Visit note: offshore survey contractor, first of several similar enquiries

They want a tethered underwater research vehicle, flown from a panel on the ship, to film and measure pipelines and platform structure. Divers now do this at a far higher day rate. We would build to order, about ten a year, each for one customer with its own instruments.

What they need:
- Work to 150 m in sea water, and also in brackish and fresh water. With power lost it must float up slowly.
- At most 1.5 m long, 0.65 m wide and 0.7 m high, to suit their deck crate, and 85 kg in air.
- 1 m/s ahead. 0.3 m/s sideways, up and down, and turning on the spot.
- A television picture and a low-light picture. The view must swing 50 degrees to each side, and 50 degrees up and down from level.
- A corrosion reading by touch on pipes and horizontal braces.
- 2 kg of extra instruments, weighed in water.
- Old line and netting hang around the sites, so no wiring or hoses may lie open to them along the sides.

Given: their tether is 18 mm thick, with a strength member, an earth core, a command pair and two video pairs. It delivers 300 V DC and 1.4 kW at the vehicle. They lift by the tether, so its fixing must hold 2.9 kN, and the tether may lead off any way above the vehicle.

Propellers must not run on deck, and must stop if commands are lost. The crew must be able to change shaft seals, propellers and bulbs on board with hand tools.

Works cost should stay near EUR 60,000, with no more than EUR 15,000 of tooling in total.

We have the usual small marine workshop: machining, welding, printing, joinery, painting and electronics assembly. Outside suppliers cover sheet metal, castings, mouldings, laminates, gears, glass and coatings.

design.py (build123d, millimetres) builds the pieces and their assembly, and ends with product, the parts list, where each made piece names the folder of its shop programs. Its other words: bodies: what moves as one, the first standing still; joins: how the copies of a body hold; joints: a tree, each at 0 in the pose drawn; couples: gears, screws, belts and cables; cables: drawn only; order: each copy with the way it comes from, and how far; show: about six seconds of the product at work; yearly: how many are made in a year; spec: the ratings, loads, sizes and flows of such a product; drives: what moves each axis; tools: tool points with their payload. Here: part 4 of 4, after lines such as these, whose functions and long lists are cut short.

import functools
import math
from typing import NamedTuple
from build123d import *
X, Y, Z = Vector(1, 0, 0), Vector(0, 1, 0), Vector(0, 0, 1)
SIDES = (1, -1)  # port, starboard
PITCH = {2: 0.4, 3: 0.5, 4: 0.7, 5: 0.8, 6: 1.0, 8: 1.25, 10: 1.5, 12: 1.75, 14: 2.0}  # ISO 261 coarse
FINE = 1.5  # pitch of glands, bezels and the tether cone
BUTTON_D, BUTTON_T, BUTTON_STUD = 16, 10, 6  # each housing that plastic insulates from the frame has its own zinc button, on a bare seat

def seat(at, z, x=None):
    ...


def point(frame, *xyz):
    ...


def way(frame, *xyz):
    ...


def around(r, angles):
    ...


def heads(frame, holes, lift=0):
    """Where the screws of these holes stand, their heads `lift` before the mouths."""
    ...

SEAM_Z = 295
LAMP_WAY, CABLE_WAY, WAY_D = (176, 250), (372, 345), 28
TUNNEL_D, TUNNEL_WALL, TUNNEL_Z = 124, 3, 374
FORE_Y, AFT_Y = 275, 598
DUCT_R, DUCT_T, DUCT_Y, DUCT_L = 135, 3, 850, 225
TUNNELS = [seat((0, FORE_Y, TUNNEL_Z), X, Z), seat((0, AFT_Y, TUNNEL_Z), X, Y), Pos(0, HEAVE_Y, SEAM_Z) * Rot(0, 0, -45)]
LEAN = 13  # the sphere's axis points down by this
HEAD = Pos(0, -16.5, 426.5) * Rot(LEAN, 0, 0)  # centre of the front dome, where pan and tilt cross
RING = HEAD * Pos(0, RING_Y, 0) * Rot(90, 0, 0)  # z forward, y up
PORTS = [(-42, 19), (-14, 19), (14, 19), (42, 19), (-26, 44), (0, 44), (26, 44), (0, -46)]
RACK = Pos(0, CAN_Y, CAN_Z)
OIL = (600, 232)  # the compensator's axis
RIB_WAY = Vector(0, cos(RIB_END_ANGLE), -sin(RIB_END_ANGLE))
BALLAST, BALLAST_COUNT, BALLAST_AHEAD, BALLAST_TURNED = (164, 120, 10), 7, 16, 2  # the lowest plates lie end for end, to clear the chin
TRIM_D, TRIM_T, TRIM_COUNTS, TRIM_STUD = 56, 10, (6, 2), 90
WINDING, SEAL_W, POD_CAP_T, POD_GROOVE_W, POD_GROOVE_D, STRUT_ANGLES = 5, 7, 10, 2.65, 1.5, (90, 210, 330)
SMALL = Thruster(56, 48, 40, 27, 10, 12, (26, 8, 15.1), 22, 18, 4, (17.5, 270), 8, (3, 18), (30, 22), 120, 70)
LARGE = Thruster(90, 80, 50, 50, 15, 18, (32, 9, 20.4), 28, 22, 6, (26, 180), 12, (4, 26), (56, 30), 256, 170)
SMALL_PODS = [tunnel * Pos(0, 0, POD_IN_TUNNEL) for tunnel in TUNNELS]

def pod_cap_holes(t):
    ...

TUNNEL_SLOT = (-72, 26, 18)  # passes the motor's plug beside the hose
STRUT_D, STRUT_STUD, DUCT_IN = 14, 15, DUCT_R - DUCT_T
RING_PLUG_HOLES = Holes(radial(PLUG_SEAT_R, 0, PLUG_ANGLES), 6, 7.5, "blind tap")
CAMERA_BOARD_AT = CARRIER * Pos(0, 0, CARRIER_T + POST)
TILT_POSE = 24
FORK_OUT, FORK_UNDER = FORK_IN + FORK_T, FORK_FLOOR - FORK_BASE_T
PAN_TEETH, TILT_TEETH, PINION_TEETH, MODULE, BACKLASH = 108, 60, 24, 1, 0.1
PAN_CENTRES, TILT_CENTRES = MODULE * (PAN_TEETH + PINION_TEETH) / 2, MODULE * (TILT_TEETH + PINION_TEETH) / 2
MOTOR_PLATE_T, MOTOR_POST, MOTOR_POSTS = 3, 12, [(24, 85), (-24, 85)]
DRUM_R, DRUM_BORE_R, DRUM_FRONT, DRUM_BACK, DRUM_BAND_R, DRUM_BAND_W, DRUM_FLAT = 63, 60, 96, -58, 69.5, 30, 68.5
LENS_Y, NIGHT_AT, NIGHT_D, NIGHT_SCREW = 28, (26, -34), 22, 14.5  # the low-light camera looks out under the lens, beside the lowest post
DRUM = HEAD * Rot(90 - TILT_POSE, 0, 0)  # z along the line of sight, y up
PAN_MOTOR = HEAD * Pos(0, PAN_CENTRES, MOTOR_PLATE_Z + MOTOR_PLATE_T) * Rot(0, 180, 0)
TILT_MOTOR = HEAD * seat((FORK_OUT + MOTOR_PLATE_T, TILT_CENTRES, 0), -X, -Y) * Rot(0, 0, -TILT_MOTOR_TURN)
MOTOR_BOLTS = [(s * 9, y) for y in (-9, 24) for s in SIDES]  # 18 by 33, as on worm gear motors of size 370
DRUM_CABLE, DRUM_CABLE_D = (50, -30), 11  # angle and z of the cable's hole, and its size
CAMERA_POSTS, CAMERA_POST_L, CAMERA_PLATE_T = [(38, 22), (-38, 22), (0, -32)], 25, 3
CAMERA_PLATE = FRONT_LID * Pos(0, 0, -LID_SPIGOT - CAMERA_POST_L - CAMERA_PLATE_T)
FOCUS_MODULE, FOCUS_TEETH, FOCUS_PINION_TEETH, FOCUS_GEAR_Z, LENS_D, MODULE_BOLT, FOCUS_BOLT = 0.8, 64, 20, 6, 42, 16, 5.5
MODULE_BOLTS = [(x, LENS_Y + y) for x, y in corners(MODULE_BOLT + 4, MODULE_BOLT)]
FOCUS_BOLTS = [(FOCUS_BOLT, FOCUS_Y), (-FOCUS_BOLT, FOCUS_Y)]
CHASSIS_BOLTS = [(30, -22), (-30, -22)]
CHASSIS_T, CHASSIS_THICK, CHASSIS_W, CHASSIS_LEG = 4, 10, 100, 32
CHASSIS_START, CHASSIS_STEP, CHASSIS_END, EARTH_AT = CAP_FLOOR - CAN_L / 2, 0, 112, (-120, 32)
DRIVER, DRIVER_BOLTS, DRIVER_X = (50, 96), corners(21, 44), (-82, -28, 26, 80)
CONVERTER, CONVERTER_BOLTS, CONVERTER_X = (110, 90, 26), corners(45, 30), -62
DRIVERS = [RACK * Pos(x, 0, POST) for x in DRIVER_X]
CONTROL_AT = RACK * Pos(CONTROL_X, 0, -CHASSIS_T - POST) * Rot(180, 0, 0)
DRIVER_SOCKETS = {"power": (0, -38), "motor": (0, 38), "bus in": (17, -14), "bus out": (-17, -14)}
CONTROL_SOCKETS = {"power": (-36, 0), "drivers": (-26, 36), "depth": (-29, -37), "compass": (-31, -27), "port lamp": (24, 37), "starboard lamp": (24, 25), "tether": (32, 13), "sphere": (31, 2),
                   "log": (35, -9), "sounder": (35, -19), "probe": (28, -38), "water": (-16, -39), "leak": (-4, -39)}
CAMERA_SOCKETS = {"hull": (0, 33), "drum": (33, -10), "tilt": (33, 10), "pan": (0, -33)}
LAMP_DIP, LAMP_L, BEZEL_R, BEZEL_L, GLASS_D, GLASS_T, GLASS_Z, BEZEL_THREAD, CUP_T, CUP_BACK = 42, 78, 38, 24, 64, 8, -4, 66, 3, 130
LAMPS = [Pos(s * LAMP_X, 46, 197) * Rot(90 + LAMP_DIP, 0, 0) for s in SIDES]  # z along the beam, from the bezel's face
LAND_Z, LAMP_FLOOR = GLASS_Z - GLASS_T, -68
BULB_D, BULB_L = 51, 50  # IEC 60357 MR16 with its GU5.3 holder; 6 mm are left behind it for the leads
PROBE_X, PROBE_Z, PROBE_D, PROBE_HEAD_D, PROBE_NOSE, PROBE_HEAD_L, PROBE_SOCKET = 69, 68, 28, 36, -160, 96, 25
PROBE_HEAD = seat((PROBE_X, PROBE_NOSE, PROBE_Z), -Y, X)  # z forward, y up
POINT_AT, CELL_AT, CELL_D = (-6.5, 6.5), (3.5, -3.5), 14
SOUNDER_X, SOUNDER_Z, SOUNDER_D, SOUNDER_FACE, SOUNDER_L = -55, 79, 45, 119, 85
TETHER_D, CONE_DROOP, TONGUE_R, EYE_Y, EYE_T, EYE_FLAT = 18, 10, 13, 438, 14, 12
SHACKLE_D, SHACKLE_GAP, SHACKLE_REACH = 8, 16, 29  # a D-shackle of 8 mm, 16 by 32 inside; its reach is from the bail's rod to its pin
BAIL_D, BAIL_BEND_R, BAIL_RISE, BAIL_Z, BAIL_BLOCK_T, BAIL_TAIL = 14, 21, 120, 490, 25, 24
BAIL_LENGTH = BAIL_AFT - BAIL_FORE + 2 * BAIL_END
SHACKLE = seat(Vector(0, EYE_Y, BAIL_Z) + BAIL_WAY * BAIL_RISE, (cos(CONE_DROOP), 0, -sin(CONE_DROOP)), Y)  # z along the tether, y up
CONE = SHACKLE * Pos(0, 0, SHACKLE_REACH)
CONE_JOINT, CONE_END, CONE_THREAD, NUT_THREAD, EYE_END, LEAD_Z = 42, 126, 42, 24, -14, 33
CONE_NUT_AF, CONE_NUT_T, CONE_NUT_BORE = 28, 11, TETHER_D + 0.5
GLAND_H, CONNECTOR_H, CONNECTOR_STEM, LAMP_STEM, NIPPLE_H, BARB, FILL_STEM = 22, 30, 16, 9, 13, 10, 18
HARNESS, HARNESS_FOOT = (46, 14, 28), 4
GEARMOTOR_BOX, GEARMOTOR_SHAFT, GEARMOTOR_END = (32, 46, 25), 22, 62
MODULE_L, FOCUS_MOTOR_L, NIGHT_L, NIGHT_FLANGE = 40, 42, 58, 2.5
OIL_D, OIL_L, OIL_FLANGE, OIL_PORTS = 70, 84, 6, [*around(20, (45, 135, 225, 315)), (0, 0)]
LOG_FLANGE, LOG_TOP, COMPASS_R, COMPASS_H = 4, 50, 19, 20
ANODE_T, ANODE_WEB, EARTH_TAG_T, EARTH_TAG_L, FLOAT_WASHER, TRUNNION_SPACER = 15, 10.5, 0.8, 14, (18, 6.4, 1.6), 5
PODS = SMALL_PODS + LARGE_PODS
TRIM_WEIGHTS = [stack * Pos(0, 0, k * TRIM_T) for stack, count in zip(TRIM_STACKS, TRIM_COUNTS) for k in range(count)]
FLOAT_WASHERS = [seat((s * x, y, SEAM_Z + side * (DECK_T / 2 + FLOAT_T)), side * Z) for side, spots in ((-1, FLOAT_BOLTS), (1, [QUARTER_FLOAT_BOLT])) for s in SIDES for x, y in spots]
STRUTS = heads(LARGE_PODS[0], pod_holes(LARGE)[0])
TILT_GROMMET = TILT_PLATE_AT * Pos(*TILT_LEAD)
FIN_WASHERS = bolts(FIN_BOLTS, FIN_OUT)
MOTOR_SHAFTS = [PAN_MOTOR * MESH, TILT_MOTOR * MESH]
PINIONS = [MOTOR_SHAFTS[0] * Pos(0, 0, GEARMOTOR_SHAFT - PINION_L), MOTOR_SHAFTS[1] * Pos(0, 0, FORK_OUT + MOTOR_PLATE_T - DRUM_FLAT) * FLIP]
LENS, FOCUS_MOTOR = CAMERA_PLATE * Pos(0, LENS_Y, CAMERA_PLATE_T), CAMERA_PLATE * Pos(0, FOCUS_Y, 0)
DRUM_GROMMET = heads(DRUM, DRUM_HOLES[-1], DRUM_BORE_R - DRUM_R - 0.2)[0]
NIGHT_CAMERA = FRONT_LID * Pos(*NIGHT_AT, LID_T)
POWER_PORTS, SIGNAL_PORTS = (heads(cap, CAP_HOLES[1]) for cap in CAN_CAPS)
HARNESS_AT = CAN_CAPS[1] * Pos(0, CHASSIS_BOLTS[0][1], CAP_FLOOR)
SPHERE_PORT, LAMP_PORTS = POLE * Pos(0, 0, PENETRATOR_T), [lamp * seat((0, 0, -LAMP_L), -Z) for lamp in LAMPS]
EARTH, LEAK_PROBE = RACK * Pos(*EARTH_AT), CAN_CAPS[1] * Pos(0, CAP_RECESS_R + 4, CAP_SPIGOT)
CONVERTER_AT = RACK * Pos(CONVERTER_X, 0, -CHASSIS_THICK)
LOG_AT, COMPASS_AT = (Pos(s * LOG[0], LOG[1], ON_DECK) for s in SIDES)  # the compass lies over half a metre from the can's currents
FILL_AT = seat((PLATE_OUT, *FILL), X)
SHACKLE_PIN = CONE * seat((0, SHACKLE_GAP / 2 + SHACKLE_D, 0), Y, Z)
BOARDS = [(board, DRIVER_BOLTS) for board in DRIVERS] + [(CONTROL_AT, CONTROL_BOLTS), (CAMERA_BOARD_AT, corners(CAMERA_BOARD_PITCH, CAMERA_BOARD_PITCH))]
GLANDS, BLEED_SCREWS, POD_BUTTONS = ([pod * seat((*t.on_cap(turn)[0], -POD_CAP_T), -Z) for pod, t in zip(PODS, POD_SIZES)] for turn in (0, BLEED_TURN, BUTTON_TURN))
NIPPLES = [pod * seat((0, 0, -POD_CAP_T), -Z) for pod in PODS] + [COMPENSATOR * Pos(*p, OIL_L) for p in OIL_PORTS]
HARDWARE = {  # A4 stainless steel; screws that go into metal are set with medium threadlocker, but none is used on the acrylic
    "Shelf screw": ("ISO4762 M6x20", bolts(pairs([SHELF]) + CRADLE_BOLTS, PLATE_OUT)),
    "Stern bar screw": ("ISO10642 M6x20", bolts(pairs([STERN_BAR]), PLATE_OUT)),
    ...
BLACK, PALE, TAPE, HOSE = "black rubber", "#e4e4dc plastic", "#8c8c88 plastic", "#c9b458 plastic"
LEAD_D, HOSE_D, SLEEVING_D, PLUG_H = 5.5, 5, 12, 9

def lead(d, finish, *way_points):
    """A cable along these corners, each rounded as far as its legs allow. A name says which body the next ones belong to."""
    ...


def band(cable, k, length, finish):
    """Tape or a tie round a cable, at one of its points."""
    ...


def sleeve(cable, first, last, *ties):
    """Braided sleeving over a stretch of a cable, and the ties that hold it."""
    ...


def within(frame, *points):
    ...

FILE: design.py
def stem(frame, *heights):
    return [point(frame, 0, 0, z) for z in heights]


def socket(board, at, rise):
    """Down into a plug on a board."""
    return stem(board * Pos(*at), PLUG_H + rise, PLUG_H)


def plugged(port, reach=22):
    return stem(port, CONNECTOR_H + reach, CONNECTOR_H)


def pigtail(port, reach):
    return stem(port, -CONNECTOR_STEM, -CONNECTOR_STEM - reach)


def from_motor(k):
    (x, y), = SMALL.on_cap(0)
    return within(SMALL_PODS[k], (x, y, SMALL.stack_z - WINDING), (x, y, -POD_CAP_T - GLAND_H)) + within(TUNNELS[k], (x, y, TUNNEL_SLOT[0] + 5))


def from_pod(k):
    return stem(NIPPLES[k], BARB) + stem(TUNNELS[k], TUNNEL_SLOT[0] - 3)


def through_way(s, turn):
    """Outboard through a plate's grommet, beside the other lead that shares it."""
    (y, z), = around(4, [turn])
    return [(s * x, CABLE_WAY[0] + y, CABLE_WAY[1] + z) for x in (45, 135)]


SPLICE = [(22, 342, 588), (20, 318, 590)]
TETHER_LEAD = lead(10, PALE, "cone", *within(CONE, (0, 0, LEAD_Z), (-22, 0, LEAD_Z), (-48, 0, LEAD_Z)), "frame", (96, 382, 571), (66, 372, 568), (40, 356, 585), *SPLICE)
ON_DUCT = [(x, 895, SEAM_Z + h) for x, h in around(DUCT_R + LEAD_D / 2 + 1, (13, 27, 41, 55, 66))]
LOG_LEAD = lead(LEAD_D, PALE, *stem(LOG_AT, LOG_TOP - 1, LOG_TOP + 20), (197, 934, 366), (190, 908, 309), (144, 895, 309), *ON_DUCT, (62, 845, 428), (100, 722, 452), (104, 657, 486), (104, 657, 434),
                (166, 648, 434), (150, 612, 447), (148, 415, 447), (150, 400, 300), (222, 318, 256), *plugged(SIGNAL_PORTS[2], 41))
OUTER_CABLES = [
    lead(TETHER_D, "#262626 rubber", "cone", *stem(CONE, LEAD_Z, CONE_END + CONE_NUT_T, 175), "frame", (346, 430, 483), (434, 382, 375), (490, 302, 244), (522, 202, 116), (502, 111, 9), (507, -47, 9)),
    TETHER_LEAD, *[band(TETHER_LEAD, k, 12, TAPE) for k in (4, 9)], LOG_LEAD, *[band(LOG_LEAD, k, 4, BLACK) for k in (10, 13, 16)],
    lead(LEAD_D, BLACK, SPLICE[1], (14, 270, 594), (4, 222, 580), (-22, 226, 500), (-24, 232, 452), (-26, 352, 452), (-22, 368, 349), *through_way(-1, 135), (-168, 352, 298), (-207, 282, 276), *plugged(POWER_PORTS[4], 32)),
    lead(LEAD_D, BLACK, SPLICE[1], (24, 270, 592), (24, 228, 574), (26, 222, 500), (28, 232, 452), (26, 352, 452), (22, 368, 349), *through_way(1, 135), (162, 350, 298), (203, 288, 262), *plugged(SIGNAL_PORTS[1])),
    lead(LEAD_D, BLACK, *plugged(SPHERE_PORT, 28)[::-1], (8, 260, 452), (10, 350, 450), (10, 375, 342), *through_way(1, 315), (170, 366, 292), (213, 302, 254), *plugged(SIGNAL_PORTS[5], 31)),
    lead(LEAD_D, BLACK, *within(COMPASS_AT, (COMPASS_R - 1, 0, 10), (40, 0, 10)), (-156, 900, 309), (-146, 841, 309), (-100, 836, 301), (-45, 830, 301), (0, 812, 301), (0, 645, 301), (-64, 545, 283), (-70, 419, 262),
         (-204, 419, 258), (-205, 348, 176), *plugged(POWER_PORTS[7])),
    lead(LEAD_D, BLACK, *plugged(LAMP_PORTS[0], 14)[::-1], (170, 185, 240), (208, 212, 196), *plugged(SIGNAL_PORTS[0], 27)),
    lead(LEAD_D, BLACK, *plugged(LAMP_PORTS[1], 14)[::-1], (-140, *LAMP_WAY), (135, *LAMP_WAY), (175, 200, 205), (205, 232, 172), *plugged(SIGNAL_PORTS[4], 24)),
    lead(LEAD_D, BLACK, *stem(PROBE_HEAD * Pos(*CELL_AT), -21, -50), (PROBE_X, 20, PROBE_Z), (PROBE_X, 300, PROBE_Z), (57, 396, 72), (57, 396, 226), (204, 396, 226), (206, 372, 192), *plugged(SIGNAL_PORTS[3], 25)),
    lead(1.5, BLACK, *stem(PROBE_HEAD * Pos(*POINT_AT), -24, -34), *stem(PROBE_HEAD * Pos(*CELL_AT), -60, -70)),
    lead(LEAD_D, BLACK, (SOUNDER_X, SOUNDER_FACE + SOUNDER_L, SOUNDER_Z), (SOUNDER_X, 260, SOUNDER_Z), (50, 350, 74), (50, 403, 80), (50, 406, 236), (214, 408, 236), (208, 366, 168), *plugged(SIGNAL_PORTS[6], 25)),
    lead(LEAD_D, BLACK, *from_motor(0), (-67, 350, TUNNEL_Z), (-30, 376, 360), *through_way(-1, 315), (-182, 352, 290), (-208, 258, 268), *plugged(POWER_PORTS[0], 27)),
    lead(LEAD_D, BLACK, *from_motor(1), (-68, AFT_Y, 272), (-74, 520, 258), (-70, 412, 250), (-214, 412, 246), *plugged(POWER_PORTS[2], 33)),
    lead(LEAD_D, BLACK, *from_motor(2), (-62, 400, 227), (-204, 400, 227), *plugged(POWER_PORTS[3], 23)),
    lead(LEAD_D, BLACK, *stem(GLANDS[3], -POD_CAP_T - LARGE.stack_z + WINDING, GLAND_H + 12), (-4, 796, SEAM_Z), (-4, 645, SEAM_Z), (-74, 530, 274), (-70, 406, 268), (-226, 406, 266), (-226, 330, 240), *plugged(POWER_PORTS[1], 45)),
    lead(HOSE_D, HOSE, *from_pod(0), (-75, 352, TUNNEL_Z), (-76, 352, 296), (-76, 400, 296), (-76, 548, 296), (-62, 570, 246), *stem(NIPPLES[6], 38, BARB)),
    lead(HOSE_D, HOSE, *from_pod(1), (-76, AFT_Y, 286), *stem(NIPPLES[7], 60, BARB)),
    lead(HOSE_D, HOSE, *from_pod(2), (-58, 404, 219), (-80, 432, 219), (-76, 530, 217), *stem(NIPPLES[5], 50, BARB)),
    lead(HOSE_D, HOSE, *stem(NIPPLES[3], BARB, 30), (4, 796, SEAM_Z), (4, 650, SEAM_Z), (-45, 650, 232), *stem(NIPPLES[4], 48, BARB)),
    lead(HOSE_D, HOSE, *stem(NIPPLES[8], BARB, 30), (-27, OIL[0], 284), (75, 535, 296), (75, 400, 296), (52, 392, 320), *stem(FILL_AT, -45, -FILL_STEM))]
LAMP_CABLES = [lead(1.5, PALE, *within(lamp, (x, 0, LAMP_STEM - LAMP_L), (x, 0, LAND_Z - BULB_L))) for lamp in LAMPS for x in (2.65, -2.65)]  # GU5.3
TERMINALS = (-CONVERTER[1] / 2, -CHASSIS_THICK - CONVERTER[2] / 2)  # along the converter's side
CAN_SIDE, BREAKOUT = -58, (106, 0, -48)
CAN_CABLES = [
    lead(2.5, "#7fb52e plastic", *pigtail(POWER_PORTS[4], 9), *within(RACK, (-125, 0, 31), (EARTH_AT[0] - 2, 0, 2), (EARTH_AT[0], EARTH_AT[1] - EARTH_TAG_L, 2))),
    lead(4, BLACK, *pigtail(POWER_PORTS[4], 24), *within(RACK, (-108, CAN_SIDE, 22), (-108, CAN_SIDE, TERMINALS[1]), (-108, *TERMINALS))),
    *[lead(4, "#b02820 rubber", *within(RACK, (start, *TERMINALS), (start, CAN_SIDE, TERMINALS[1]), (start, CAN_SIDE, z), (x, CAN_SIDE, z), (x, CAN_SIDE, 30)), *socket(board, DRIVER_SOCKETS["power"], 16))
      for board, x, start, z in zip(DRIVERS, DRIVER_X, (-96, -62, -38, -14), (4, 4, 6, -2))],
    *[lead(4, BLACK, *pigtail(POWER_PORTS[3 - k], 10), *within(RACK, (-106, y, 34), *[(x - 24, y, 34)] * (k > 0)), *socket(board, DRIVER_SOCKETS["motor"], 20))
      for k, (board, x, y) in enumerate(zip(DRIVERS, DRIVER_X, (39, 18, 0, -14)))],
    *[lead(2, PALE, *socket(a, DRIVER_SOCKETS["bus in"], 10)[::-1], *socket(b, DRIVER_SOCKETS["bus out"], 10)) for a, b in zip(DRIVERS, DRIVERS[1:])],
    lead(2, PALE, *socket(CONTROL_AT, CONTROL_SOCKETS["drivers"], 12)[::-1], *within(RACK, (48, -53, -30), (60, -53, 24)), *socket(DRIVERS[3], DRIVER_SOCKETS["bus in"], 10)),
    lead(2, PALE, *pigtail(POWER_PORTS[6], 22), *within(RACK, (0, 38, 46), (36, 57, 22), (42, 56, -30)), *socket(CONTROL_AT, CONTROL_SOCKETS["depth"], 12)),
    lead(3, BLACK, *pigtail(POWER_PORTS[7], 22), *within(RACK, (0, 28, -46)), *socket(CONTROL_AT, CONTROL_SOCKETS["compass"], 28)),
    lead(4, "#b02820 rubber", *within(CONVERTER_AT, (40, 0, -CONVERTER[2]), (40, 0, -CONVERTER[2] - 14)), *socket(CONTROL_AT, CONTROL_SOCKETS["power"], 32)),
    # The signal cap's leads all end in the harness connector. The harness lies in a loop under the can's roof, and lets the cap draw out 200 mm to be unplugged
    lead(2, PALE, *stem(LEAK_PROBE, 3, 12), *within(RACK, (108, 0, -54), (122, 7, -48), (122, 7, -CHASSIS_BOLTS[0][1] - HARNESS[1] / 2))),
    *[lead(3, BLACK, *pigtail(port, 10), *within(HARNESS_AT, (0.45 * x, math.copysign(17, y), 12), (0.45 * x, math.copysign(HARNESS[1] / 2, y), 12))) for port, (x, y) in zip(SIGNAL_PORTS, PORTS)],
    lead(7, BLACK, *stem(HARNESS_AT, HARNESS[2], HARNESS[2] + 22), *within(RACK, (66, 22, 54), (-50, 22, 54), (-50, -22, 54), (100, -22, 54), (104, CAN_SIDE, 16), (104, CAN_SIDE, -18), (106, -32, -48), BREAKOUT)),
    *[lead(3, BLACK, point(RACK, *BREAKOUT), *socket(CONTROL_AT, CONTROL_SOCKETS[name], 18))
      for name in ("port lamp", "starboard lamp", "tether", "sphere", "log", "sounder", "probe", "water", "leak")]]
# The leads of the head hang free; a loop of each round the side disc and in the rear dome pays out as it pans and tilts
DRUM_LEAD = lead(7, PALE, "tilt", *within(DRUM, (16, 19, 18), (16, 19, DRUM_CABLE[1]), (*around(DRUM_R + 34, DRUM_CABLE[:1])[0], DRUM_CABLE[1])), "pan",
                 *within(HEAD, (100, 22, 94), (118, -36, 76), (119, -76, 26), (119, -75, -28), (116, -42, -66), (94, 6, -80)),
                 "frame", *within(HEAD, (92, 95, -72), (100, 122, 4), (78, 130, 72), (28, 138, 62)), *socket(CAMERA_BOARD_AT, CAMERA_SOCKETS["drum"], 34))

SPHERE_CABLES = [
    lead(4, BLACK, *pigtail(SPHERE_PORT, 42), *socket(CAMERA_BOARD_AT, CAMERA_SOCKETS["hull"], 16)),
    # The pan motor's lead lies in a loop low in the rear dome, which lets the dome draw off far enough to unplug it
    lead(3, BLACK, *within(PAN_MOTOR, (0, GEARMOTOR_END, -12), (0, GEARMOTOR_END + 14, -12)), *within(HEAD, (66, 136, -90), (70, 146, -58), (-72, 146, -68), (-72, 146, -38)),
         *socket(CAMERA_BOARD_AT, CAMERA_SOCKETS["pan"], 16)),
    lead(3, BLACK, "pan", point(TILT_MOTOR, 0, GEARMOTOR_END, -12), *stem(TILT_GROMMET, MOTOR_PLATE_T + 12, -13), *within(HEAD, (66, -2, 88), (50, 70, 116)),
         "frame", *within(HEAD, (-10, 118, 105), (-62, 135, 72), (-20, 158, 54), (33, 155, 48)), *socket(CAMERA_BOARD_AT, CAMERA_SOCKETS["tilt"], 18)),
    DRUM_LEAD, *sleeve(DRUM_LEAD, 5, 14, 8, 11),
    lead(3, BLACK, "tilt", *stem(NIGHT_CAMERA, -NIGHT_L, -NIGHT_L - 40), *stem(CAMERA_PLATE * Pos(4, 14, 0), -MODULE_L - 16, -MODULE_L)),
    lead(3, BLACK, "tilt", *stem(FOCUS_MOTOR, -FOCUS_MOTOR_L, -FOCUS_MOTOR_L - 12), *stem(CAMERA_PLATE * Pos(-12, 16, 0), -FOCUS_MOTOR_L - 12, -MODULE_L))]


# ================================================================== order of assembly
# The covers go on last, when every lead is plugged in, and come off for the vacuum test and for oil. The trim weights are reached through the keel's open ends.
# Propellers and shaft seals come off through the mouths, and bulbs from the front. With the keel's bolts and the anodes out, the lower shell drops off:
# then the signal cap is drawn and its harness unplugged, and the power cap draws out to starboard with all the boards of the can.
def copies(name, *numbers):
    return [f"{name}-{n}" for n in numbers or range(1, len(HARDWARE[name][1]) + 1)]


def put(names, side=None, travel=40):
    step = {"put": [names] if isinstance(names, str) else names}
    return step if side is None else step | {"from": [round(v, 6) for v in side], "travel": travel}


def led(names, *moves):
    return {"put": [names] if isinstance(names, str) else names, "path": list(moves)}


def driven(name, *numbers, then=None, more=0):
    """Each copy goes in along its own axis, brought there from `then`; those that share a direction, in one step."""
    size, places = HARDWARE[name]
    travel = more + (float(size.split("x")[1]) + 3 if "x" in size else 22)
    ways = {}
    for copy in copies(name, *numbers):
        ways.setdefault(tuple(round(v, 6) + 0 for v in way(places[int(copy.split("-")[-1]) - 1], 0, 0, 1)), []).append(copy)
    return [led(names, Vector(side) * travel, then) if then else put(names, side, travel) for side, names in ways.items()]


def screwed(name, places, *numbers, travel=12):
    return [put(f"{name}-{n}", ahead(places[n - 1]), travel) for n in numbers or range(1, len(places) + 1)]


def built(name, steps, side, travel):
    return [{"group": name, "steps": steps}, put("@" + name, side, travel)]


def ahead(frame):
    return way(frame, 0, 0, 1)


def rings(bearing, n):
    return [f"{bearing} bearing outer ring-{n}", f"{bearing} bearing inner ring-{n}"]


THRUSTERS = {"fore cross": ("Tunnel", 1), "aft cross": ("Tunnel", 2), "heave": ("Tunnel", 3), "surge": ("Stern", 1)}


def thruster_steps(name):
    (size, n), k = THRUSTERS[name], list(THRUSTERS).index(name)
    out = ahead(PODS[k])
    return [put(f"{size} pod-{n}"), put(f"{size} stator-{n}", -out, 90),
            *built(f"{name} rotor", [put(f"{size} shaft-{n}"), put(f"{size} rotor-{n}", -out, 75), put(rings(size, 2 * n - 1), out, 75), put(rings(size, 2 * n), -out, 12)], -out, 165),
            *built(f"{name} cap", [put(f"{size} pod cap-{n}"), put(f"{size} pod O-ring-{n}", out, 12), put(f"{size} shim-{n}", out, 12), put(f"Gland-{k + 1}", -out, 12), put(f"Hose nipple-{k + 1}", -out, 10),
                                   put([f"Bleed screw-{k + 1}", f"Button anode-{k + 1}"], -out, 10)], -out, 30),
            *driven("Pod cap screw", 2 * k + 1, 2 * k + 2), put(f"{size} shaft seal-{n}", out, 65),
            put(f"{size} drive pin-{n}", way(PODS[k], 1, 0, 0), 30), put(f"{size} propeller-{n}", out, 70), *driven(f"{size} propeller washer", n), *driven(f"{size} propeller nut", n)]


def tunnel_steps(name):
    n = THRUSTERS[name][1]
    return [put(f"Tunnel-{n}"), *built(f"{name} thruster", thruster_steps(name), ahead(TUNNELS[n - 1]), 170), *driven("Vane screw", 3 * n - 2, 3 * n - 1, 3 * n)]


def heave_mouth_steps(n):
    return [put(f"Heave mouth-{n}"), *driven("Heave insert", *range(4 * n - 3, 4 * n + 1))]


def mouth_steps(which, first):
    numbers = [first + side + k for side in (0, 8) for k in range(4)]
    return [put(f"Port {which} mouth-1", X, 200), put(f"Starboard {which} mouth-1", -X, 200), *driven("Mouth washer", *numbers, more=220), *driven("Mouth screw", *numbers, more=220)]


def board_steps(name, k):
    side, numbers = ahead(BOARDS[k][0]), range(4 * k + 1, 4 * k + 5)
    return [put(copies("Board spacer", *numbers), side, 10), put(name, side, 20), *driven("Board screw", *numbers)]


def gearmotor_steps(plate, n):
    out = ahead(MOTOR_SHAFTS[n - 1])
    return [put(plate), put([f"Gearmotor case-{n}", f"Gearmotor shaft-{n}"], -out, 30), *driven("Gearmotor screw", *range(4 * n - 3, 4 * n + 1)), put(f"Pinion-{n}", out, 25), *driven("Pinion set screw", n)]


def lamp_steps(n):
    beam = ahead(LAMPS[n - 1])
    return [put(f"Lamp body-{n}"), put(f"Halogen bulb-{n}", beam, 50), put(f"Lamp O-ring-{n}", beam, 10), put(f"Lamp glass-{n}", beam, 10), put(f"Bezel-{n}", beam, 30)]


SIGHT, HEAD_UP, HEAD_AFT = ahead(DRUM), ahead(HEAD), way(HEAD, 0, 1, 0)
FRAME_STEPS = [
    put("Starboard plate-1"), put(copies("Plate grommet", 3, 4), -X, 15), put("Starboard deck-1", Z - 0.1 * X, 200), *driven("Deck screw", *range(7, 13)), put(["Cross bar-3", "Cross bar-4", "Cradle-1"], X), put("Stern float-1", X, 190), put("Stern float-2", X, 100),
    *built("port side", [put("Port plate-1"), put(copies("Plate grommet", 1, 2), X, 15), put("Oil valve-1", X, 22), put("Port deck-1", Z + 0.1 * X, 200), *driven("Deck screw", *range(1, 7))], X, 60), *driven("Shelf screw"), *driven("Stern bar screw"),
    *built("upper heave mouth", heave_mouth_steps(1), Z, 110), *built("heave tunnel", tunnel_steps("heave"), -Z, 400), *built("lower heave mouth", heave_mouth_steps(2), -Z, 230), *driven("Heave screw"),
    *built("compensator", [put("Oil compensator-1"), put(copies("Hose nipple", 5, 6, 7, 8, 9), -X, 10)], -Z, 280), *driven("Compensator screw"),
    *built("fore tunnel", tunnel_steps("fore cross"), X, 230), *built("aft tunnel", tunnel_steps("aft cross"), X, 230),
    *mouth_steps("aft", 5),
    put(["Cross bar-1", "Cross bar-2"], Z), *driven("Bridge screw"), put("Port fin-1", Z, 90), put("Starboard fin-1", Z, 90), *screwed("Fin washer", FIN_WASHERS), *driven("Fin screw"),
    put(copies("Chafe plate", 1, 2), Z, 30)]
CAN_STEPS = [
    put("Can cap-1"), put(copies("Can O-ring", 1, 2), X, 25),
    put([*copies("Motor connector", 1, 2, 3, 4), "Supply connector-1", "Instrument connector-3", "Depth sensor-1", "Vent plug-1", "Button anode-5"], -X, 20), put("Chassis-1", X), *driven("Chassis screw"),
    put("Earth tag-1", Z, 8), *driven("Earth washer"), *driven("Earth screw"),
    put("Converter-1", -Z), *driven("Converter screw"), *[step for k in range(4) for step in board_steps(f"Driver board-{k + 1}", k)], *board_steps("Control board-1", 4), put("Can-1", X, 280),
    *built("signal cap", [put("Can cap-2"), put(copies("Can O-ring", 3, 4), -X, 25), put("Leak probe-1", -X, 10),
                          put([*copies("Lamp connector", 1, 2), *copies("Instrument connector", 1, 2), "Data connector-1", "Sphere connector-1", "Probe connector-1", "Water switch-1", "Button anode-6"], X, 20),
                          put("Harness connector-1", -X, 25), *driven("Harness screw")], X, 50), *driven("Can screw")]
OPTICS_STEPS = [
    put("Camera plate-1"), put(["Camera module-1", "Focus motor case-1", "Focus motor shaft-1"], -SIGHT, 15), *driven("Module screw"), *driven("Focus motor screw"),
    put(["Lens barrel-1", "Lens focus ring-1"], SIGHT, 15), put("Focus gear-1", SIGHT, 45), put("Focus pinion-1", SIGHT, 10),
    put(copies("Camera post", 1, 2, 3), SIGHT, 10), put("Front lid-1", SIGHT, 30), *driven("Camera post screw"), put("Lens hood-1", SIGHT, 15),
    put("Low-light camera-1", SIGHT, 65), *driven("Low-light screw")]
DRUM_STEPS = [
    put("Camera drum-1"), put("Drum grommet-1", ahead(DRUM_GROMMET), 10), put("Tilt wheel-1", X, 10), *driven("Tilt wheel screw"),
    *built("optics", OPTICS_STEPS, SIGHT, 90), put("Rear lid-1", -SIGHT, 15), *driven("Lid screw")]
HEAD_STEPS = [
    put("Pan foot-1"), put(rings("Pan", 1), HEAD_UP, 15), put("Pan wheel-1", HEAD_UP, 15), put("Pan retainer-1", -HEAD_UP, 10), *driven("Retainer screw"),
    put("Fork-1", HEAD_UP, 10), *driven("Fork screw"), put(copies("Pan post", 1, 2), HEAD_UP, 10), *built("pan drive", gearmotor_steps("Pan motor plate-1", 1), HEAD_UP, 30), *driven("Pan post screw"),
    *built("drum", DRUM_STEPS, HEAD_UP, 130), put("Trunnion spacer-1", X, 20), put("Trunnion spacer-2", -X, 25), put("Trunnion spacer-3", -X, 20), put(rings("Tilt", 1), X, 10), put(rings("Tilt", 2), -X, 10),
    put("Trunnion shim-1", X, 10), put("Trunnion shim-2", -X, 10), put("Trunnion screw-1", X, 32), put("Trunnion screw-2", -X, 32),
    *built("tilt drive", [*gearmotor_steps("Tilt motor plate-1", 2), put("Tilt grommet-1", X, 10)], X, 40), *driven("Tilt plate screw"),
    put(copies("Side disc post", 1, 2), X, 10), put("Side disc-1", X, 40), *driven("Side disc screw")]
REAR_DOME_STEPS = [
    put("Rear dome-1"), *built("penetrator", [put("Penetrator-1"), put("Penetrator O-ring-1", -HEAD_AFT, 15), put(["Sphere inlet connector-1", "Button anode-9"], HEAD_AFT, 20)], HEAD_AFT, 25),
    put("Board carrier-1", -HEAD_AFT, 170), *driven("Carrier screw"), *board_steps("Camera board-1", 5)]
SPHERE_STEPS = [
    put("Joint ring-1"), put("Front dome-1", -HEAD_AFT, 20), put("Dome seal-1") | {"in_place": "poured"},
    *built("head", HEAD_STEPS, HEAD_AFT, 190), *driven("Pan foot screw"), put("Dome O-ring-1", HEAD_AFT, 140),
    *built("rear dome", REAR_DOME_STEPS, HEAD_AFT, 130), *screwed("Purge plug", heads(RING, RING_PLUG_HOLES)), *driven("Dome screw")]
LOWER_SHELL_STEPS = [
    put("Lower shell-1"), put(["Port lamp cup-1", "Starboard lamp cup-1"], Y + Z, 120), put("Bow tie-1", Z, 90), *driven("Cup screw"),
    *[step for n in (1, 2) for step in built(f"lamp {n}", lamp_steps(n), -Y, 150)], *driven("Lamp screw"), put([*copies("Lamp inlet connector", 1, 2), *copies("Button anode", 7, 8)], ahead(LAMP_PORTS[0]), 20)]
STERN_STEPS = [
    put("Duct-1"), *built("tail", [put("Tail pylon-1"), put("Tail plane-1", Z, 20), put(copies("Tail sleeve", 1, 2), Z, 170), put("Flasher-1", Z, 50), put("Cage hoop-1", Z, 60), put("Cage hoop-2", Z, 60)], Z, 20),
    *driven("Tail rod"), *driven("Tail washer"), *driven("Tail nut"), *driven("Duct nut", 1, 2),
    *built("surge thruster", [*thruster_steps("surge"), *screwed("Strut", STRUTS, travel=20)], -Y, 190), *driven("Strut screw")]
GUARD_STEPS = [put("Guard hoop-1"), put(copies("Guard foot", 1, 2), -Z, 10), put("Guard rail-1", -Y, 20), put(["Fore rib-1", "Aft rib-1"], X, 120), put(["Fore rib-2", "Aft rib-2"], -X, 120)]
PROBE_STEPS = [put("Probe block-1"), put("Probe tube-1", -Y, 90), *driven("Instrument set screw", 1),
               *built("probe head", [put("Probe head-1"), put("Probe point-1", -Y, 30), put("Reference cell-1", -Y, 35)], -Y, 30)]
BAIL_STEPS = [put("Bail-1"), put("Bail collar-1", -Y, 55), put("Bail collar-2", Y, 55), put("Bail block-1", -Y, 55), put("Bail block-2", Y, 55), *driven("Bail end washer"), *driven("Bail nut")]
KEEL_STEPS = [put("Sole-1"), put(copies("Keel bar", 1, 2), Z, 10), *driven("Sole screw"), *driven("Trim stud"),
              *[put(f"Trim weight-{k + 1}", Z, TRIM_STUD) for k in range(len(TRIM_WEIGHTS))], *driven("Trim nut", more=40)]
ORDER = [
    *FRAME_STEPS, *built("can", CAN_STEPS, X, 320), put("Saddle-1", X, 110), put("Saddle-2", -X, 110), *driven("Saddle washer"), *driven("Saddle screw"),
    put("Saddle strap-1", X, 110), put("Saddle strap-2", -X, 110), *driven("Strap screw"),
    put("Keel cheek-1", X, 100), put("Keel cheek-2", -X, 100), *driven("Cheek washer"), *driven("Cheek screw"),
    *[put([f"{which} float-{n}" for which in ("Upper", "Quarter")], s * X, 220) for n, s in enumerate(SIDES, 1)], *screwed("Float washer", FLOAT_WASHERS, travel=90), *driven("Float screw", more=80),
    put("Upper shell-1", Z, 280), *driven("Upper shell screw"),
    *built("stern", STERN_STEPS, Y, 240), *driven("Duct screw"), *driven("Plane bolt"), *driven("Duct nut", 3, 4), put(["Speed log-1", "Compass-1"], Z, 60), *driven("Log screw"),
    *built("bail", BAIL_STEPS, Z, 90), *driven("Bail washer"), *driven("Bail screw"),
    *built("sphere", SPHERE_STEPS, -Y + 0.2 * Z, 300), *driven("Sphere screw"),
    *[put(f"Ballast plate-{k + 1}", -Z, 120) for k in range(BALLAST_COUNT)], *driven("Ballast washer"), *driven("Ballast screw"),
    *built("lower shell", LOWER_SHELL_STEPS, -Z, 310), *driven("Lower shell screw"),
    put("Anode-1", -X), put("Anode-2", X), *driven("Anode screw", more=10), *built("keel", KEEL_STEPS, -Z, 120),
    *built("probe", PROBE_STEPS, -Y, 100), *built("sounder", [put("Sounder block-1"), put("Echo sounder-1", -Y, 70), *driven("Instrument set screw", 2)], -Y, 100),
    *driven("Keel washer"), *driven("Keel bar bolt"), *driven("Keel bolt"), led("Shackle-1", way(CONE, 0, 0, -16), way(CONE, 0, -1.2, -4), way(CONE, 0, 0, -30)),
    *built("termination", [put("Cone-1"), put("Strain relief-1") | {"in_place": "poured"}, put("Cone head-1", -ahead(CONE), 20), put("Cone nut-1", ahead(CONE), 15)], ahead(CONE), 50),
    put("Shackle pin-1", ahead(SHACKLE_PIN), 40), *mouth_steps("fore", 1),
    put("Port bow cheek-1", X - 0.5 * Y, 80), put("Starboard bow cheek-1", -X - 0.5 * Y, 80),
    *built("guard", GUARD_STEPS, -RIB_WAY, 260), *driven("Guard screw", 1, 2, then=120 * X - 60 * Y), *driven("Guard screw", 3, 4, then=-120 * X - 60 * Y),
    put("Port cover-1", X, 200), put("Starboard cover-1", -X, 200), *driven("Cover screw")]

# ================================================================== the product
ALLOY, SHEET_ALLOY, STAINLESS = "aluminium 6061-T6", "aluminium 5052-H32", "stainless steel 316"
HULL_PAINT, TRIM_PAINT, TRIM_PLASTIC, DARK, ANODISED, BRIGHT = "#8e8e8e paint", "#747474 paint", "#747474 plastic", "#1c1c1c plastic", "#3c3c3c anodised aluminium", "stainless steel"
MADE = [
    ("ASA", HULL_PAINT, "Upper shell", "Lower shell", "Port cover", "Starboard cover"),
    ("resin", HULL_PAINT, "Port bow cheek", "Starboard bow cheek"),
    ("phenolic laminate", HULL_PAINT, "Port deck", "Starboard deck"),
    ("PP", TRIM_PLASTIC, "Keel cheek"),
    ("foam", TRIM_PAINT, "Port fin", "Starboard fin", "Tail plane", "Tail pylon"),
    ("foam", "#d9c98a paint", "Upper float", "Quarter float", "Stern float"),
    ("resin", DARK, "Tunnel", "Port fore mouth", "Starboard fore mouth", "Port aft mouth", "Starboard aft mouth", "Heave mouth", "Port lamp cup", "Starboard lamp cup", "Tunnel propeller", "Stern propeller"),
    ("acrylic", "clear", "Front dome", "Rear dome"),
    ("acetal (POM)", DARK, "Saddle"),
    ("PVC", "#8a8a8a plastic", "Probe head"),
    (SHEET_ALLOY, ANODISED, "Port plate", "Starboard plate", "Tilt motor plate", "Pan motor plate", "Camera plate", "Board carrier", "Side disc"),
    (SHEET_ALLOY, HULL_PAINT, "Duct"),
    (STAINLESS, TRIM_PAINT, "Chafe plate"),
    (ALLOY, ANODISED, "Cross bar", "Keel bar", "Bow tie", "Cradle", "Tunnel pod", "Tunnel pod cap", "Stern pod", "Stern pod cap", "Can", "Can cap", "Saddle strap", "Penetrator", "Fork", "Pan foot", "Sounder block",
     "Pan wheel", "Tilt wheel"),
    (ALLOY, "#8a8a8a anodised aluminium", "Camera drum", "Front lid", "Lens hood", "Probe block", "Probe tube", "Bail block"),
    (ALLOY, "aluminium", "Joint ring", "Lamp body", "Bezel", "Chassis"),
    ("brass C360", "brass", "Pan retainer", "Focus gear", "Focus pinion"),
    (STAINLESS, BRIGHT, "Sole", "Ballast plate", "Tunnel shaft", "Stern shaft", "Strut", "Tail sleeve", "Cage hoop", "Guard hoop", "Guard rail", "Fore rib", "Aft rib", "Guard foot", "Pinion",
     "Trim weight", "Rear lid", "Bail", "Probe point", "Cone head", "Cone", "Cone nut"),
    ("FR4", "green plastic", "Driver board", "Control board", "Camera board")]


def thread(male, d, z0, z1, pitch=None, at=(0, 0)):
    return {"male": male, "d": d, "pitch": pitch or PITCH[d], "from": [*at, z0], "to": [*at, z1]}


def unit(name, material, finish, grams, *threads):
    return {"bought": name, "material": material, "finish": finish, "grams": grams} | ({"threads": list(threads)} if threads else {})


PLANNED_THREADS = {
    "Bezel": [thread(False, BEZEL_THREAD, -BEZEL_L, LAND_Z - 1, FINE)], "Lamp body": [thread(True, BEZEL_THREAD, LAND_Z - 2.5, -23, FINE)],
    "Cone head": [thread(True, CONE_THREAD, 55, 45, FINE)], "Cone": [thread(False, CONE_THREAD, CONE_JOINT, 58, FINE), thread(False, NUT_THREAD, CONE_END, 112, FINE)],
    "Cone nut": [thread(True, NUT_THREAD, -11, -3, FINE)], "Strut": [thread(True, 6, -2.5, -STRUT_STUD)],
    "Stern pod cap": [{"male": False, "d": 6, "pitch": 1, "from": at, "to": at + along * pod_cap_holes(LARGE)[0].depth} for at, along in pod_cap_holes(LARGE)[0].spots],
    "Bail": [{"male": True, "d": BAIL_D, "pitch": PITCH[BAIL_D], "from": [x, 0, 0], "to": [x + s * BAIL_TAIL, 0, 0]} for s, x in zip(SIDES, (0, BAIL_LENGTH))],
    "Probe point": [thread(True, 5, -2, -24)], "Probe head": [thread(False, 5, 0, -22, at=POINT_AT)]}
TUNNEL_MOTOR, STERN_MOTOR = "frameless brushless motor 48 x 40, 36 V 7.5 A 0.8 N m 2500 rpm", "frameless brushless motor 80 x 50, 36 V 9 A 3.5 N m 700 rpm"
GEARMOTOR = "worm gear motor 24 V 0.4 A 1:600 10 rpm 0.9 N m with multi-turn potentiometer and limit switches"
FOCUS_GEARMOTOR, LENS_NAME = "gear motor 16 mm 24 V 0.1 A 1:400 20 rpm 0.05 N m with slip clutch", "C-mount lens 8 mm f/1.4"
PAN_BEARING_NAME = "crossed-roller bearing 20 x 36 x 8, preloaded"
PORT_THREAD = thread(True, 12, 0, -CONNECTOR_STEM, FINE)
# No plug fits another circuit's connector: the ways differ, and whatever is fed has the pins
CONNECTORS = {"Motor": "3 sockets 20 A", "Supply": "3 pins 600 V 10 A, earth first, large red shell", "Lamp": "2 sockets 10 A", "Lamp inlet": "2 pins 10 A, short stem", "Data": "6 sockets 5 A",
              "Sphere": "8 sockets 5 A", "Sphere inlet": "8 pins 5 A", "Instrument": "4 sockets 5 A", "Probe": "5 sockets 5 A"}
BOUGHT = {
    "Tunnel stator": unit(TUNNEL_MOTOR, "copper", "copper", 360),
    "Tunnel rotor": unit(TUNNEL_MOTOR, STAINLESS, "steel", 140),
    "Stern stator": unit(STERN_MOTOR, "copper", "copper", 1100),
    "Stern rotor": unit(STERN_MOTOR, STAINLESS, "steel", 600),
    **{f"{name} bearing {ring} ring": {"bought": f"BEARING {size}"} for name, size in (("Tunnel", 6000), ("Stern", 6002), ("Tilt", 6900)) for ring in ("inner", "outer")},
    "Pan bearing inner ring": unit(PAN_BEARING_NAME, "bearing steel 100Cr6", "steel", 15),
    "Pan bearing outer ring": unit(PAN_BEARING_NAME, "bearing steel 100Cr6", "steel", 25),
    "Tunnel shim": unit("shim DIN 988 19 x 26 x 0.5", STAINLESS, BRIGHT, 1),
    "Stern shim": unit("shim DIN 988 22 x 32 x 0.5", STAINLESS, BRIGHT, 1.7),
    "Tunnel shaft seal": unit("FKM shaft seal 10 x 22 x 7", "rubber FKM", "black rubber", 4),
    "Stern shaft seal": unit("FKM shaft seal 15 x 28 x 7", "rubber FKM", "black rubber", 6),
    "Oil compensator": unit("oil compensator 0.2 l 0.3 bar, five ports", "acetal (POM)", DARK, 380, *[thread(False, 5, OIL_L, OIL_L - 8, at=p) for p in OIL_PORTS]),
    "Hose nipple": unit("hose nipple M5 for 5 x 3 hose, with union nut and bonded seal", STAINLESS, BRIGHT, 5, thread(True, 5, 0, -5)),
    "Oil valve": unit("self-sealing hose coupling M10 x 1 for a bulkhead, with dust cap", STAINLESS, BRIGHT, 35, thread(True, 10, 0, -10, 1)),
    "Bleed screw": unit("hexagon bleed screw M4 with bonded seal", STAINLESS, BRIGHT, 2, thread(True, 4, 0, -6)),
    "Button anode": unit("zinc anode 16 x 10 on an M4 stud", "zinc", "zinc", 15, thread(True, 4, 0, -BUTTON_STUD)),
    "Anode": unit("zinc anode 50 x 15", "zinc", "zinc", 180),
    **dict.fromkeys(("Float washer", "Fin washer"), unit("large washer ISO 7093 M6", STAINLESS, BRIGHT, 3)),
    "Plate grommet": unit("grommet for a 28 hole in a 6 wall, bore 22", "rubber NBR", "black rubber", 3),
    **dict.fromkeys(("Drum grommet", "Tilt grommet"), unit("grommet for an 11 hole in a 3 wall, bore 7.5", "rubber NBR", "black rubber", 0.6)),
    "Strain relief": unit("socketing resin, poured round the tether's aramid yarn", "resin", DARK, 30),
    "Dome seal": unit("elastic polyurethane marine sealant, 40 Shore A, UV-proof", "rubber", "black rubber", 11),
    "Flasher": unit("xenon recovery flasher with water switch, and a protected CR2 cell under its screw-off lens", "acrylic", "clear", 45),
    "Speed log": unit("electromagnetic speed log 24 V 1 W", "acetal (POM)", DARK, 160),
    "Compass": unit("potted compass and rate gyro sensor 24 V 0.5 W, RS-485", "acetal (POM)", DARK, 50),
    "Purge plug": unit("hexagon purge plug M6 with bonded seal", STAINLESS, BRIGHT, 4, thread(True, 6, 0, -6)),
    "Side disc post": unit("spacer 6 x 3.2 x 28", ALLOY, "aluminium", 1.5),
    "Pan post": unit("spacer 8 x 4.3 x 12", ALLOY, "aluminium", 1.2),
    "Camera post": unit("spacer 6 x 3.2 x 25", ALLOY, "aluminium", 1.4),
    "Board spacer": unit("spacer 6 x 3.2 x 5", "brass C360", "brass", 0.9),
    "Gearmotor case": unit(GEARMOTOR, "zinc", "#303030 paint", 160, *[thread(False, 3, 0, -7, at=p) for p in MOTOR_BOLTS]),
    "Gearmotor shaft": unit(GEARMOTOR, "steel C45", "steel", 10),
    "Trunnion spacer": unit("spacer 13 x 10.1 x 5", STAINLESS, BRIGHT, 2),
    "Trunnion shim": unit("bearing shim 10 x 13 x 0.5", STAINLESS, BRIGHT, 0.2),
    "Trunnion screw": unit("shoulder screw ISO 7379 10 x 16 M8", STAINLESS, BRIGHT, 25, thread(True, 8, -16, -29)),
    "Bail collar": unit("washer for pins DIN 1440 14 x 28 x 3", STAINLESS, BRIGHT, 11),
    "Shackle": unit("D-shackle 8 mm, breaking load 25 kN", STAINLESS, BRIGHT, 48,
                    {"male": False, "d": SHACKLE_D, "pitch": PITCH[SHACKLE_D], "from": [0, -SHACKLE_GAP / 2, SHACKLE_REACH], "to": [0, -SHACKLE_GAP / 2 - SHACKLE_D, SHACKLE_REACH]}),
    "Shackle pin": unit("screw pin M8 of the shackle, wired against turning", STAINLESS, BRIGHT, 17, thread(True, SHACKLE_D, -SHACKLE_GAP - SHACKLE_D + 1, -SHACKLE_GAP - 2 * SHACKLE_D)),
    "Earth tag": unit("toothed ring terminal M4", "copper", "steel", 1),
    "Leak probe": unit("sponge-tipped leak probe 12 x 6 x 3", "FR4", "white plastic", 1),
    "Camera module": unit("CCD camera module 24 V 3 W, C mount, balanced video output", ALLOY, "black paint", 130, *[thread(False, 3, 0, -7, at=(x, y - LENS_Y)) for x, y in MODULE_BOLTS], thread(False, 25.4, CAMERA_PLATE_T, -2, 25.4 / 32)),
    "Lens barrel": unit(LENS_NAME, "glass", "#505050 paint", 90, thread(True, 25.4, 0, -4, 25.4 / 32)),
    "Lens focus ring": unit(LENS_NAME, ALLOY, "black paint", 20),
    "Focus motor case": unit(FOCUS_GEARMOTOR, "steel C45", "steel", 35, *[thread(False, 2, 0, -4, at=(x, 0)) for x, _ in FOCUS_BOLTS]),
    "Focus motor shaft": unit(FOCUS_GEARMOTOR, "steel C45", "steel", 1),
    "Low-light camera": unit("low-light camera 22 x 60, 24 V 3 W with lens and flange, balanced video output", ALLOY, "black paint", 70),
    "Converter": unit("DC/DC converter, 300 V 5 A fused input, isolated outputs 36 V 35 A and 24 V 8 A, 96% efficient, with thermal cut-out at 100 C", ALLOY, "aluminium", 620, *[thread(False, 4, 0, -8, at=p) for p in CONVERTER_BOLTS]),
    **{f"{name} connector": unit(f"wet-mate bulkhead connector M12, {ways}, with O-ring and moulded plug", "brass C360", "#b02820 rubber" if "red" in ways else "black rubber", 38,
                                 thread(True, 12, 0, -LAMP_STEM, FINE) if "short" in ways else PORT_THREAD) for name, ways in CONNECTORS.items()},
    "Harness connector": unit("rectangular connector, 40 ways of 5 A, keyed, with latched plug", "PBT-GF30", DARK, 30),
    "Water switch": unit("conductivity water sensor M12 24 V with O-ring", "acetal (POM)", DARK, 15, PORT_THREAD),
    "Depth sensor": unit("pressure sensor M12 30 bar 24 V 4-20 mA with O-ring", STAINLESS, BRIGHT, 35, PORT_THREAD),
    "Vent plug": unit("vacuum test plug M12 with O-ring", STAINLESS, BRIGHT, 30, PORT_THREAD),
    "Lamp glass": unit("toughened glass disc 64 x 8", "glass", "clear", 62),
    "Halogen bulb": unit("halogen bulb MR16 24 V 50 W with GU5.3 holder", "glass", "chrome", 35),
    "Reference cell": unit("twin silver chloride reference electrode 14 x 24", "PVC", "white plastic", 10),
    "Echo sounder": unit("echo sounder 500 kHz 24 V 2 W", "acetal (POM)", "#a8a8a8 plastic", 230)}
SOFT_OR_BRASS = {"ORING": {"material": "rubber NBR"}, "INSERT": {}, "GLAND": {"material": STAINLESS, "finish": BRIGHT}}


def hinge(name, parent, frame, **more):
    return {"name": name, "type": "hinge", "on": parent, "moves": name, "at": frame.position, "axis": ahead(frame)} | more


def spinning(size, n):
    return [f"{size} {piece}-{n}" for piece in ("shaft", "rotor", "propeller", "drive pin", "propeller washer", "propeller nut")] + copies(f"{size} bearing inner ring", 2 * n - 1, 2 * n)


def thruster_joins(size, n):
    return [[f"{size} stator-{n}", f"{size} pod-{n}", "glue"], [f"{size} rotor-{n}", f"{size} shaft-{n}", "glue"], [f"{size} shaft seal-{n}", f"{size} pod-{n}", "press"],
            [f"{size} drive pin-{n}", f"{size} shaft-{n}", "press"], [f"{size} bearing outer ring-{2 * n - 1}", f"{size} pod-{n}", "glue"],
            *[[ring, f"{size} shaft-{n}", "press"] for ring in copies(f"{size} bearing inner ring", 2 * n - 1, 2 * n)]]


TILT_AXIS = seat(HEAD.position, X)
LEVEL = TILT_POSE - LEAN
product = {
    "name": "Atlesh tethered underwater research vehicle",
    "yearly": 10,
    "pieces": {**{name: {"folder": name.lower().replace(" ", "_"), "material": material, "finish": finish} | ({"threads": PLANNED_THREADS[name]} if name in PLANNED_THREADS else {})
                  for material, finish, *names in MADE for name in names},
               **BOUGHT,
               **{name: {"bought": size} | SOFT_OR_BRASS.get(size.split()[0], {"material": STAINLESS, "finish": BRIGHT}) for name, (size, _) in HARDWARE.items()}},
    "bodies": {
        "frame": ["Port plate-1"],
        **{name: spinning(*which) for name, which in THRUSTERS.items()},
        "pan": ["Fork-1", "Pan wheel-1", "Pan retainer-1", "Retainer screw-1", *copies("Fork screw"), "Pan bearing inner ring-1", *copies("Tilt bearing outer ring", 1, 2),
                "Tilt motor plate-1", *copies("Tilt plate screw"), "Gearmotor case-2", *copies("Gearmotor screw", 5, 6, 7, 8),
                "Tilt grommet-1", *copies("Side disc post", 1, 2), "Side disc-1", *copies("Side disc screw")],
        "pan pinion": ["Pinion-1", "Gearmotor shaft-1", "Pinion set screw-1"],
        "tilt": ["Camera drum-1", "Front lid-1", "Rear lid-1", *copies("Lid screw"), "Lens hood-1", "Tilt wheel-1", *copies("Tilt wheel screw"), *copies("Trunnion screw", 1, 2), *copies("Trunnion shim", 1, 2), *copies("Trunnion spacer", 1, 2, 3),
                 *copies("Tilt bearing inner ring", 1, 2), "Camera plate-1", *copies("Camera post", 1, 2, 3), *copies("Camera post screw"), "Camera module-1", *copies("Module screw"), "Lens barrel-1",
                 "Focus motor case-1", *copies("Focus motor screw"), "Low-light camera-1", *copies("Low-light screw"), "Drum grommet-1"],
        "tilt pinion": ["Pinion-2", "Gearmotor shaft-2", "Pinion set screw-2"],
        "focus": ["Lens focus ring-1", "Focus gear-1"],
        "focus pinion": ["Focus pinion-1", "Focus motor shaft-1"],
        "bail": ["Bail-1", *copies("Bail collar", 1, 2), *copies("Bail end washer"), *copies("Bail nut")],
        "shackle": ["Shackle-1", "Shackle pin-1"],
        "cone": ["Cone head-1", "Cone-1", "Strain relief-1", "Cone nut-1"]},
    "joins": [
        *[join for which in THRUSTERS.values() for join in thruster_joins(*which)],
        *[[insert, f"Heave mouth-{k // 4 + 1}", "glue"] for k, insert in enumerate(copies("Heave insert"))],
        *[[rod, "Guard hoop-1", "weld"] for rod in ("Guard rail-1", "Fore rib-1", "Fore rib-2", "Aft rib-1", "Aft rib-2", "Guard foot-1", "Guard foot-2")],
        *[[rib, "Guard rail-1", "weld"] for rib in copies("Fore rib", 1, 2)],
        *[[collar, "Bail-1", "weld"] for collar in copies("Bail collar", 1, 2)],
        ["Dome seal-1", "Front dome-1", "glue"], ["Dome seal-1", "Joint ring-1", "glue"], ["Chafe plate-1", "Port fin-1", "glue"], ["Chafe plate-2", "Starboard fin-1", "glue"],
        *[[piece, "Tail plane-1", "glue"] for piece in ("Tail pylon-1", "Flasher-1", "Cage hoop-1", "Cage hoop-2", "Tail sleeve-1", "Tail sleeve-2")],
        *[[cup, "Lower shell-1", "glue"] for cup in ("Port lamp cup-1", "Starboard lamp cup-1")],
        ["Pan bearing outer ring-1", "Pan foot-1", "glue"],
        *[[ring, "Fork-1", "glue"] for ring in copies("Tilt bearing outer ring", 1, 2)],
        *[["Can-1", strap, "clamp"] for strap in copies("Saddle strap", 1, 2)],
        ["Lens hood-1", "Front lid-1", "glue"], ["Focus gear-1", "Lens focus ring-1", "glue"], ["Focus pinion-1", "Focus motor shaft-1", "glue"],
        ["Probe head-1", "Probe tube-1", "glue"], ["Reference cell-1", "Probe head-1", "glue"], ["Strain relief-1", "Cone-1", "glue"], ["Leak probe-1", "Can cap-2", "glue"]],
    "joints": [
        *[hinge(name, "frame", pod) for name, pod in zip(THRUSTERS, PODS)],
        hinge("pan", "frame", HEAD, range=[-60, 60]),
        hinge("pan pinion", "frame", HEAD * Pos(0, PAN_CENTRES, FORK_UNDER)),
        hinge("tilt", "pan", TILT_AXIS, range=[LEVEL - 60, LEVEL + 60]),
        hinge("tilt pinion", "pan", seat(PINIONS[1].position, X)),
        hinge("focus", "tilt", LENS, range=[-60, 60]),
        hinge("focus pinion", "tilt", FOCUS_MOTOR),
        hinge("bail", "frame", seat((0, EYE_Y, BAIL_Z), Y), slack=True, range=[-90.5, 0]),  # from fin to fin
        hinge("shackle", "bail", seat(SHACKLE.position, Y), slack=True, range=[-215, 0]),  # from the fin, over the top, to the bail's legs
        hinge("cone", "shackle", seat(CONE.position, ahead(SHACKLE_PIN)), slack=True)],
    "couples": [
        {"follows": "pan pinion", "drive": "pan", "ratio": -PAN_TEETH / PINION_TEETH, "between": ["Pinion-1", "Pan wheel-1"]},
        {"follows": "tilt pinion", "drive": "tilt", "ratio": -TILT_TEETH / PINION_TEETH, "between": ["Pinion-2", "Tilt wheel-1"]},
        {"follows": "focus pinion", "drive": "focus", "ratio": -FOCUS_TEETH / FOCUS_PINION_TEETH, "between": ["Focus pinion-1", "Focus gear-1"]}],
    "drives": [  # the thrusters' peaks are those at 10 A, where each driver's comparator cuts the pulse
        *[{"joint": name, "by": [f"{size} stator-{n}", f"{size} rotor-{n}"]} | ({"rated": 0.8, "peak": 1.05, "speed": 15000} if size == "Tunnel" else {"rated": 3.5, "peak": 3.85, "speed": 4200})
          for name, (size, n) in THRUSTERS.items()],
        # Pan and tilt have no brakes: their worms lock themselves
        {"joint": "pan", "by": ["Gearmotor case-1", "Gearmotor shaft-1"], "rated": 3.6, "peak": 5, "speed": 13, "brake": True},
        {"joint": "tilt", "by": ["Gearmotor case-2", "Gearmotor shaft-2"], "rated": 2, "peak": 3, "speed": 24, "brake": True},
        {"joint": "focus", "by": ["Focus motor case-1", "Focus motor shaft-1"], "rated": 0.14, "peak": 0.2, "speed": 37}],
    "tools": [{"on": "Probe point-1", "at": point(PROBE_HEAD, *POINT_AT, 17), "payload_kg": 2}],  # in water, with as much ballast taken off
    # Supply: 300 V DC, 5 A, comes down the tether from an isolated surface unit, whose supply switch is padlocked off while the vehicle is out of the water, and whose stop button opens the main contactor and so cuts every drive.
    # Its earth core ends on the chassis, and an insulation monitor watches it. Thrusters and lamps are enabled while the water switch is wet or the depth is over 3 m.
    # The converter in the can gives 36 V, 35 A and 24 V, 8 A; each board makes its own 5 V, 0.5 A. Drivers stop when commands cease.
    # 36 V: driver boards 1 to 4 (10 A limit, 12 A fuse each) -> power cap -> heave, aft cross, surge and fore cross motors (7.5 A, surge 9 A; sensorless, no brakes).
    #       The drivers report their currents, and the control board holds the sum under 33 A: with the 24 V loads, 4.6 A in the tether.
    # 24 V: control board -> harness -> signal cap -> two lamps (2.1 A, 3 A fuse each, started softly), sphere (1.2 A), echo sounder, speed log and water switch;
    #       -> power cap -> depth sensor and compass. Each of these six has its own self-resetting fuse, and tether, sphere, sounder, log and compass each their own RS-485 line.
    #       Corrosion probe and leak probe (inputs only); two video pairs from the sphere to the tether.
    # Sphere: camera board -> pan and tilt motors (0.4 A, with their potentiometers and limit switches), drum (both cameras, focus motor).
    # The flasher has its own cell. Four hoses join the pods to the compensator; a fifth leads to the oil valve under the port cover,
    # through which all are emptied of air and filled to 0.3 bar. Each pod's bleed screw drains it, and shows any water in the oil.
    "cables": OUTER_CABLES + LAMP_CABLES + CAN_CABLES + SPHERE_CABLES,
    "order": ORDER,
    "show": [
        {"light": True, "seconds": 0.4},
        {"move": {"heave": 720, "surge": 360, "tilt": 50}, "seconds": 1.4},
        {"move": {"fore cross": 720, "aft cross": -720, "surge": 720, "heave": 1080, "pan": 55, "focus": 50}, "seconds": 1.4},
        {"move": {"fore cross": 1440, "aft cross": 0, "surge": 1080, "heave": 1440, "pan": -55, "tilt": 20, "focus": -40}, "seconds": 1.8},
        {"move": {"surge": 1440, "heave": 720, "pan": 0, "tilt": 0, "focus": 0}, "seconds": 1.2}],
    "spec": {"grams": 65000,
             "volts": 300, "watts": 1400, "ip": 68,
             "loads": [{"in": "Can-1", "bar": 15},  # the sea at 150 m presses from outside, on the sphere and the lamps too
                       {"on": "Bail-1", "newtons": 2900, "way": [0, 0, 1]}]},
}
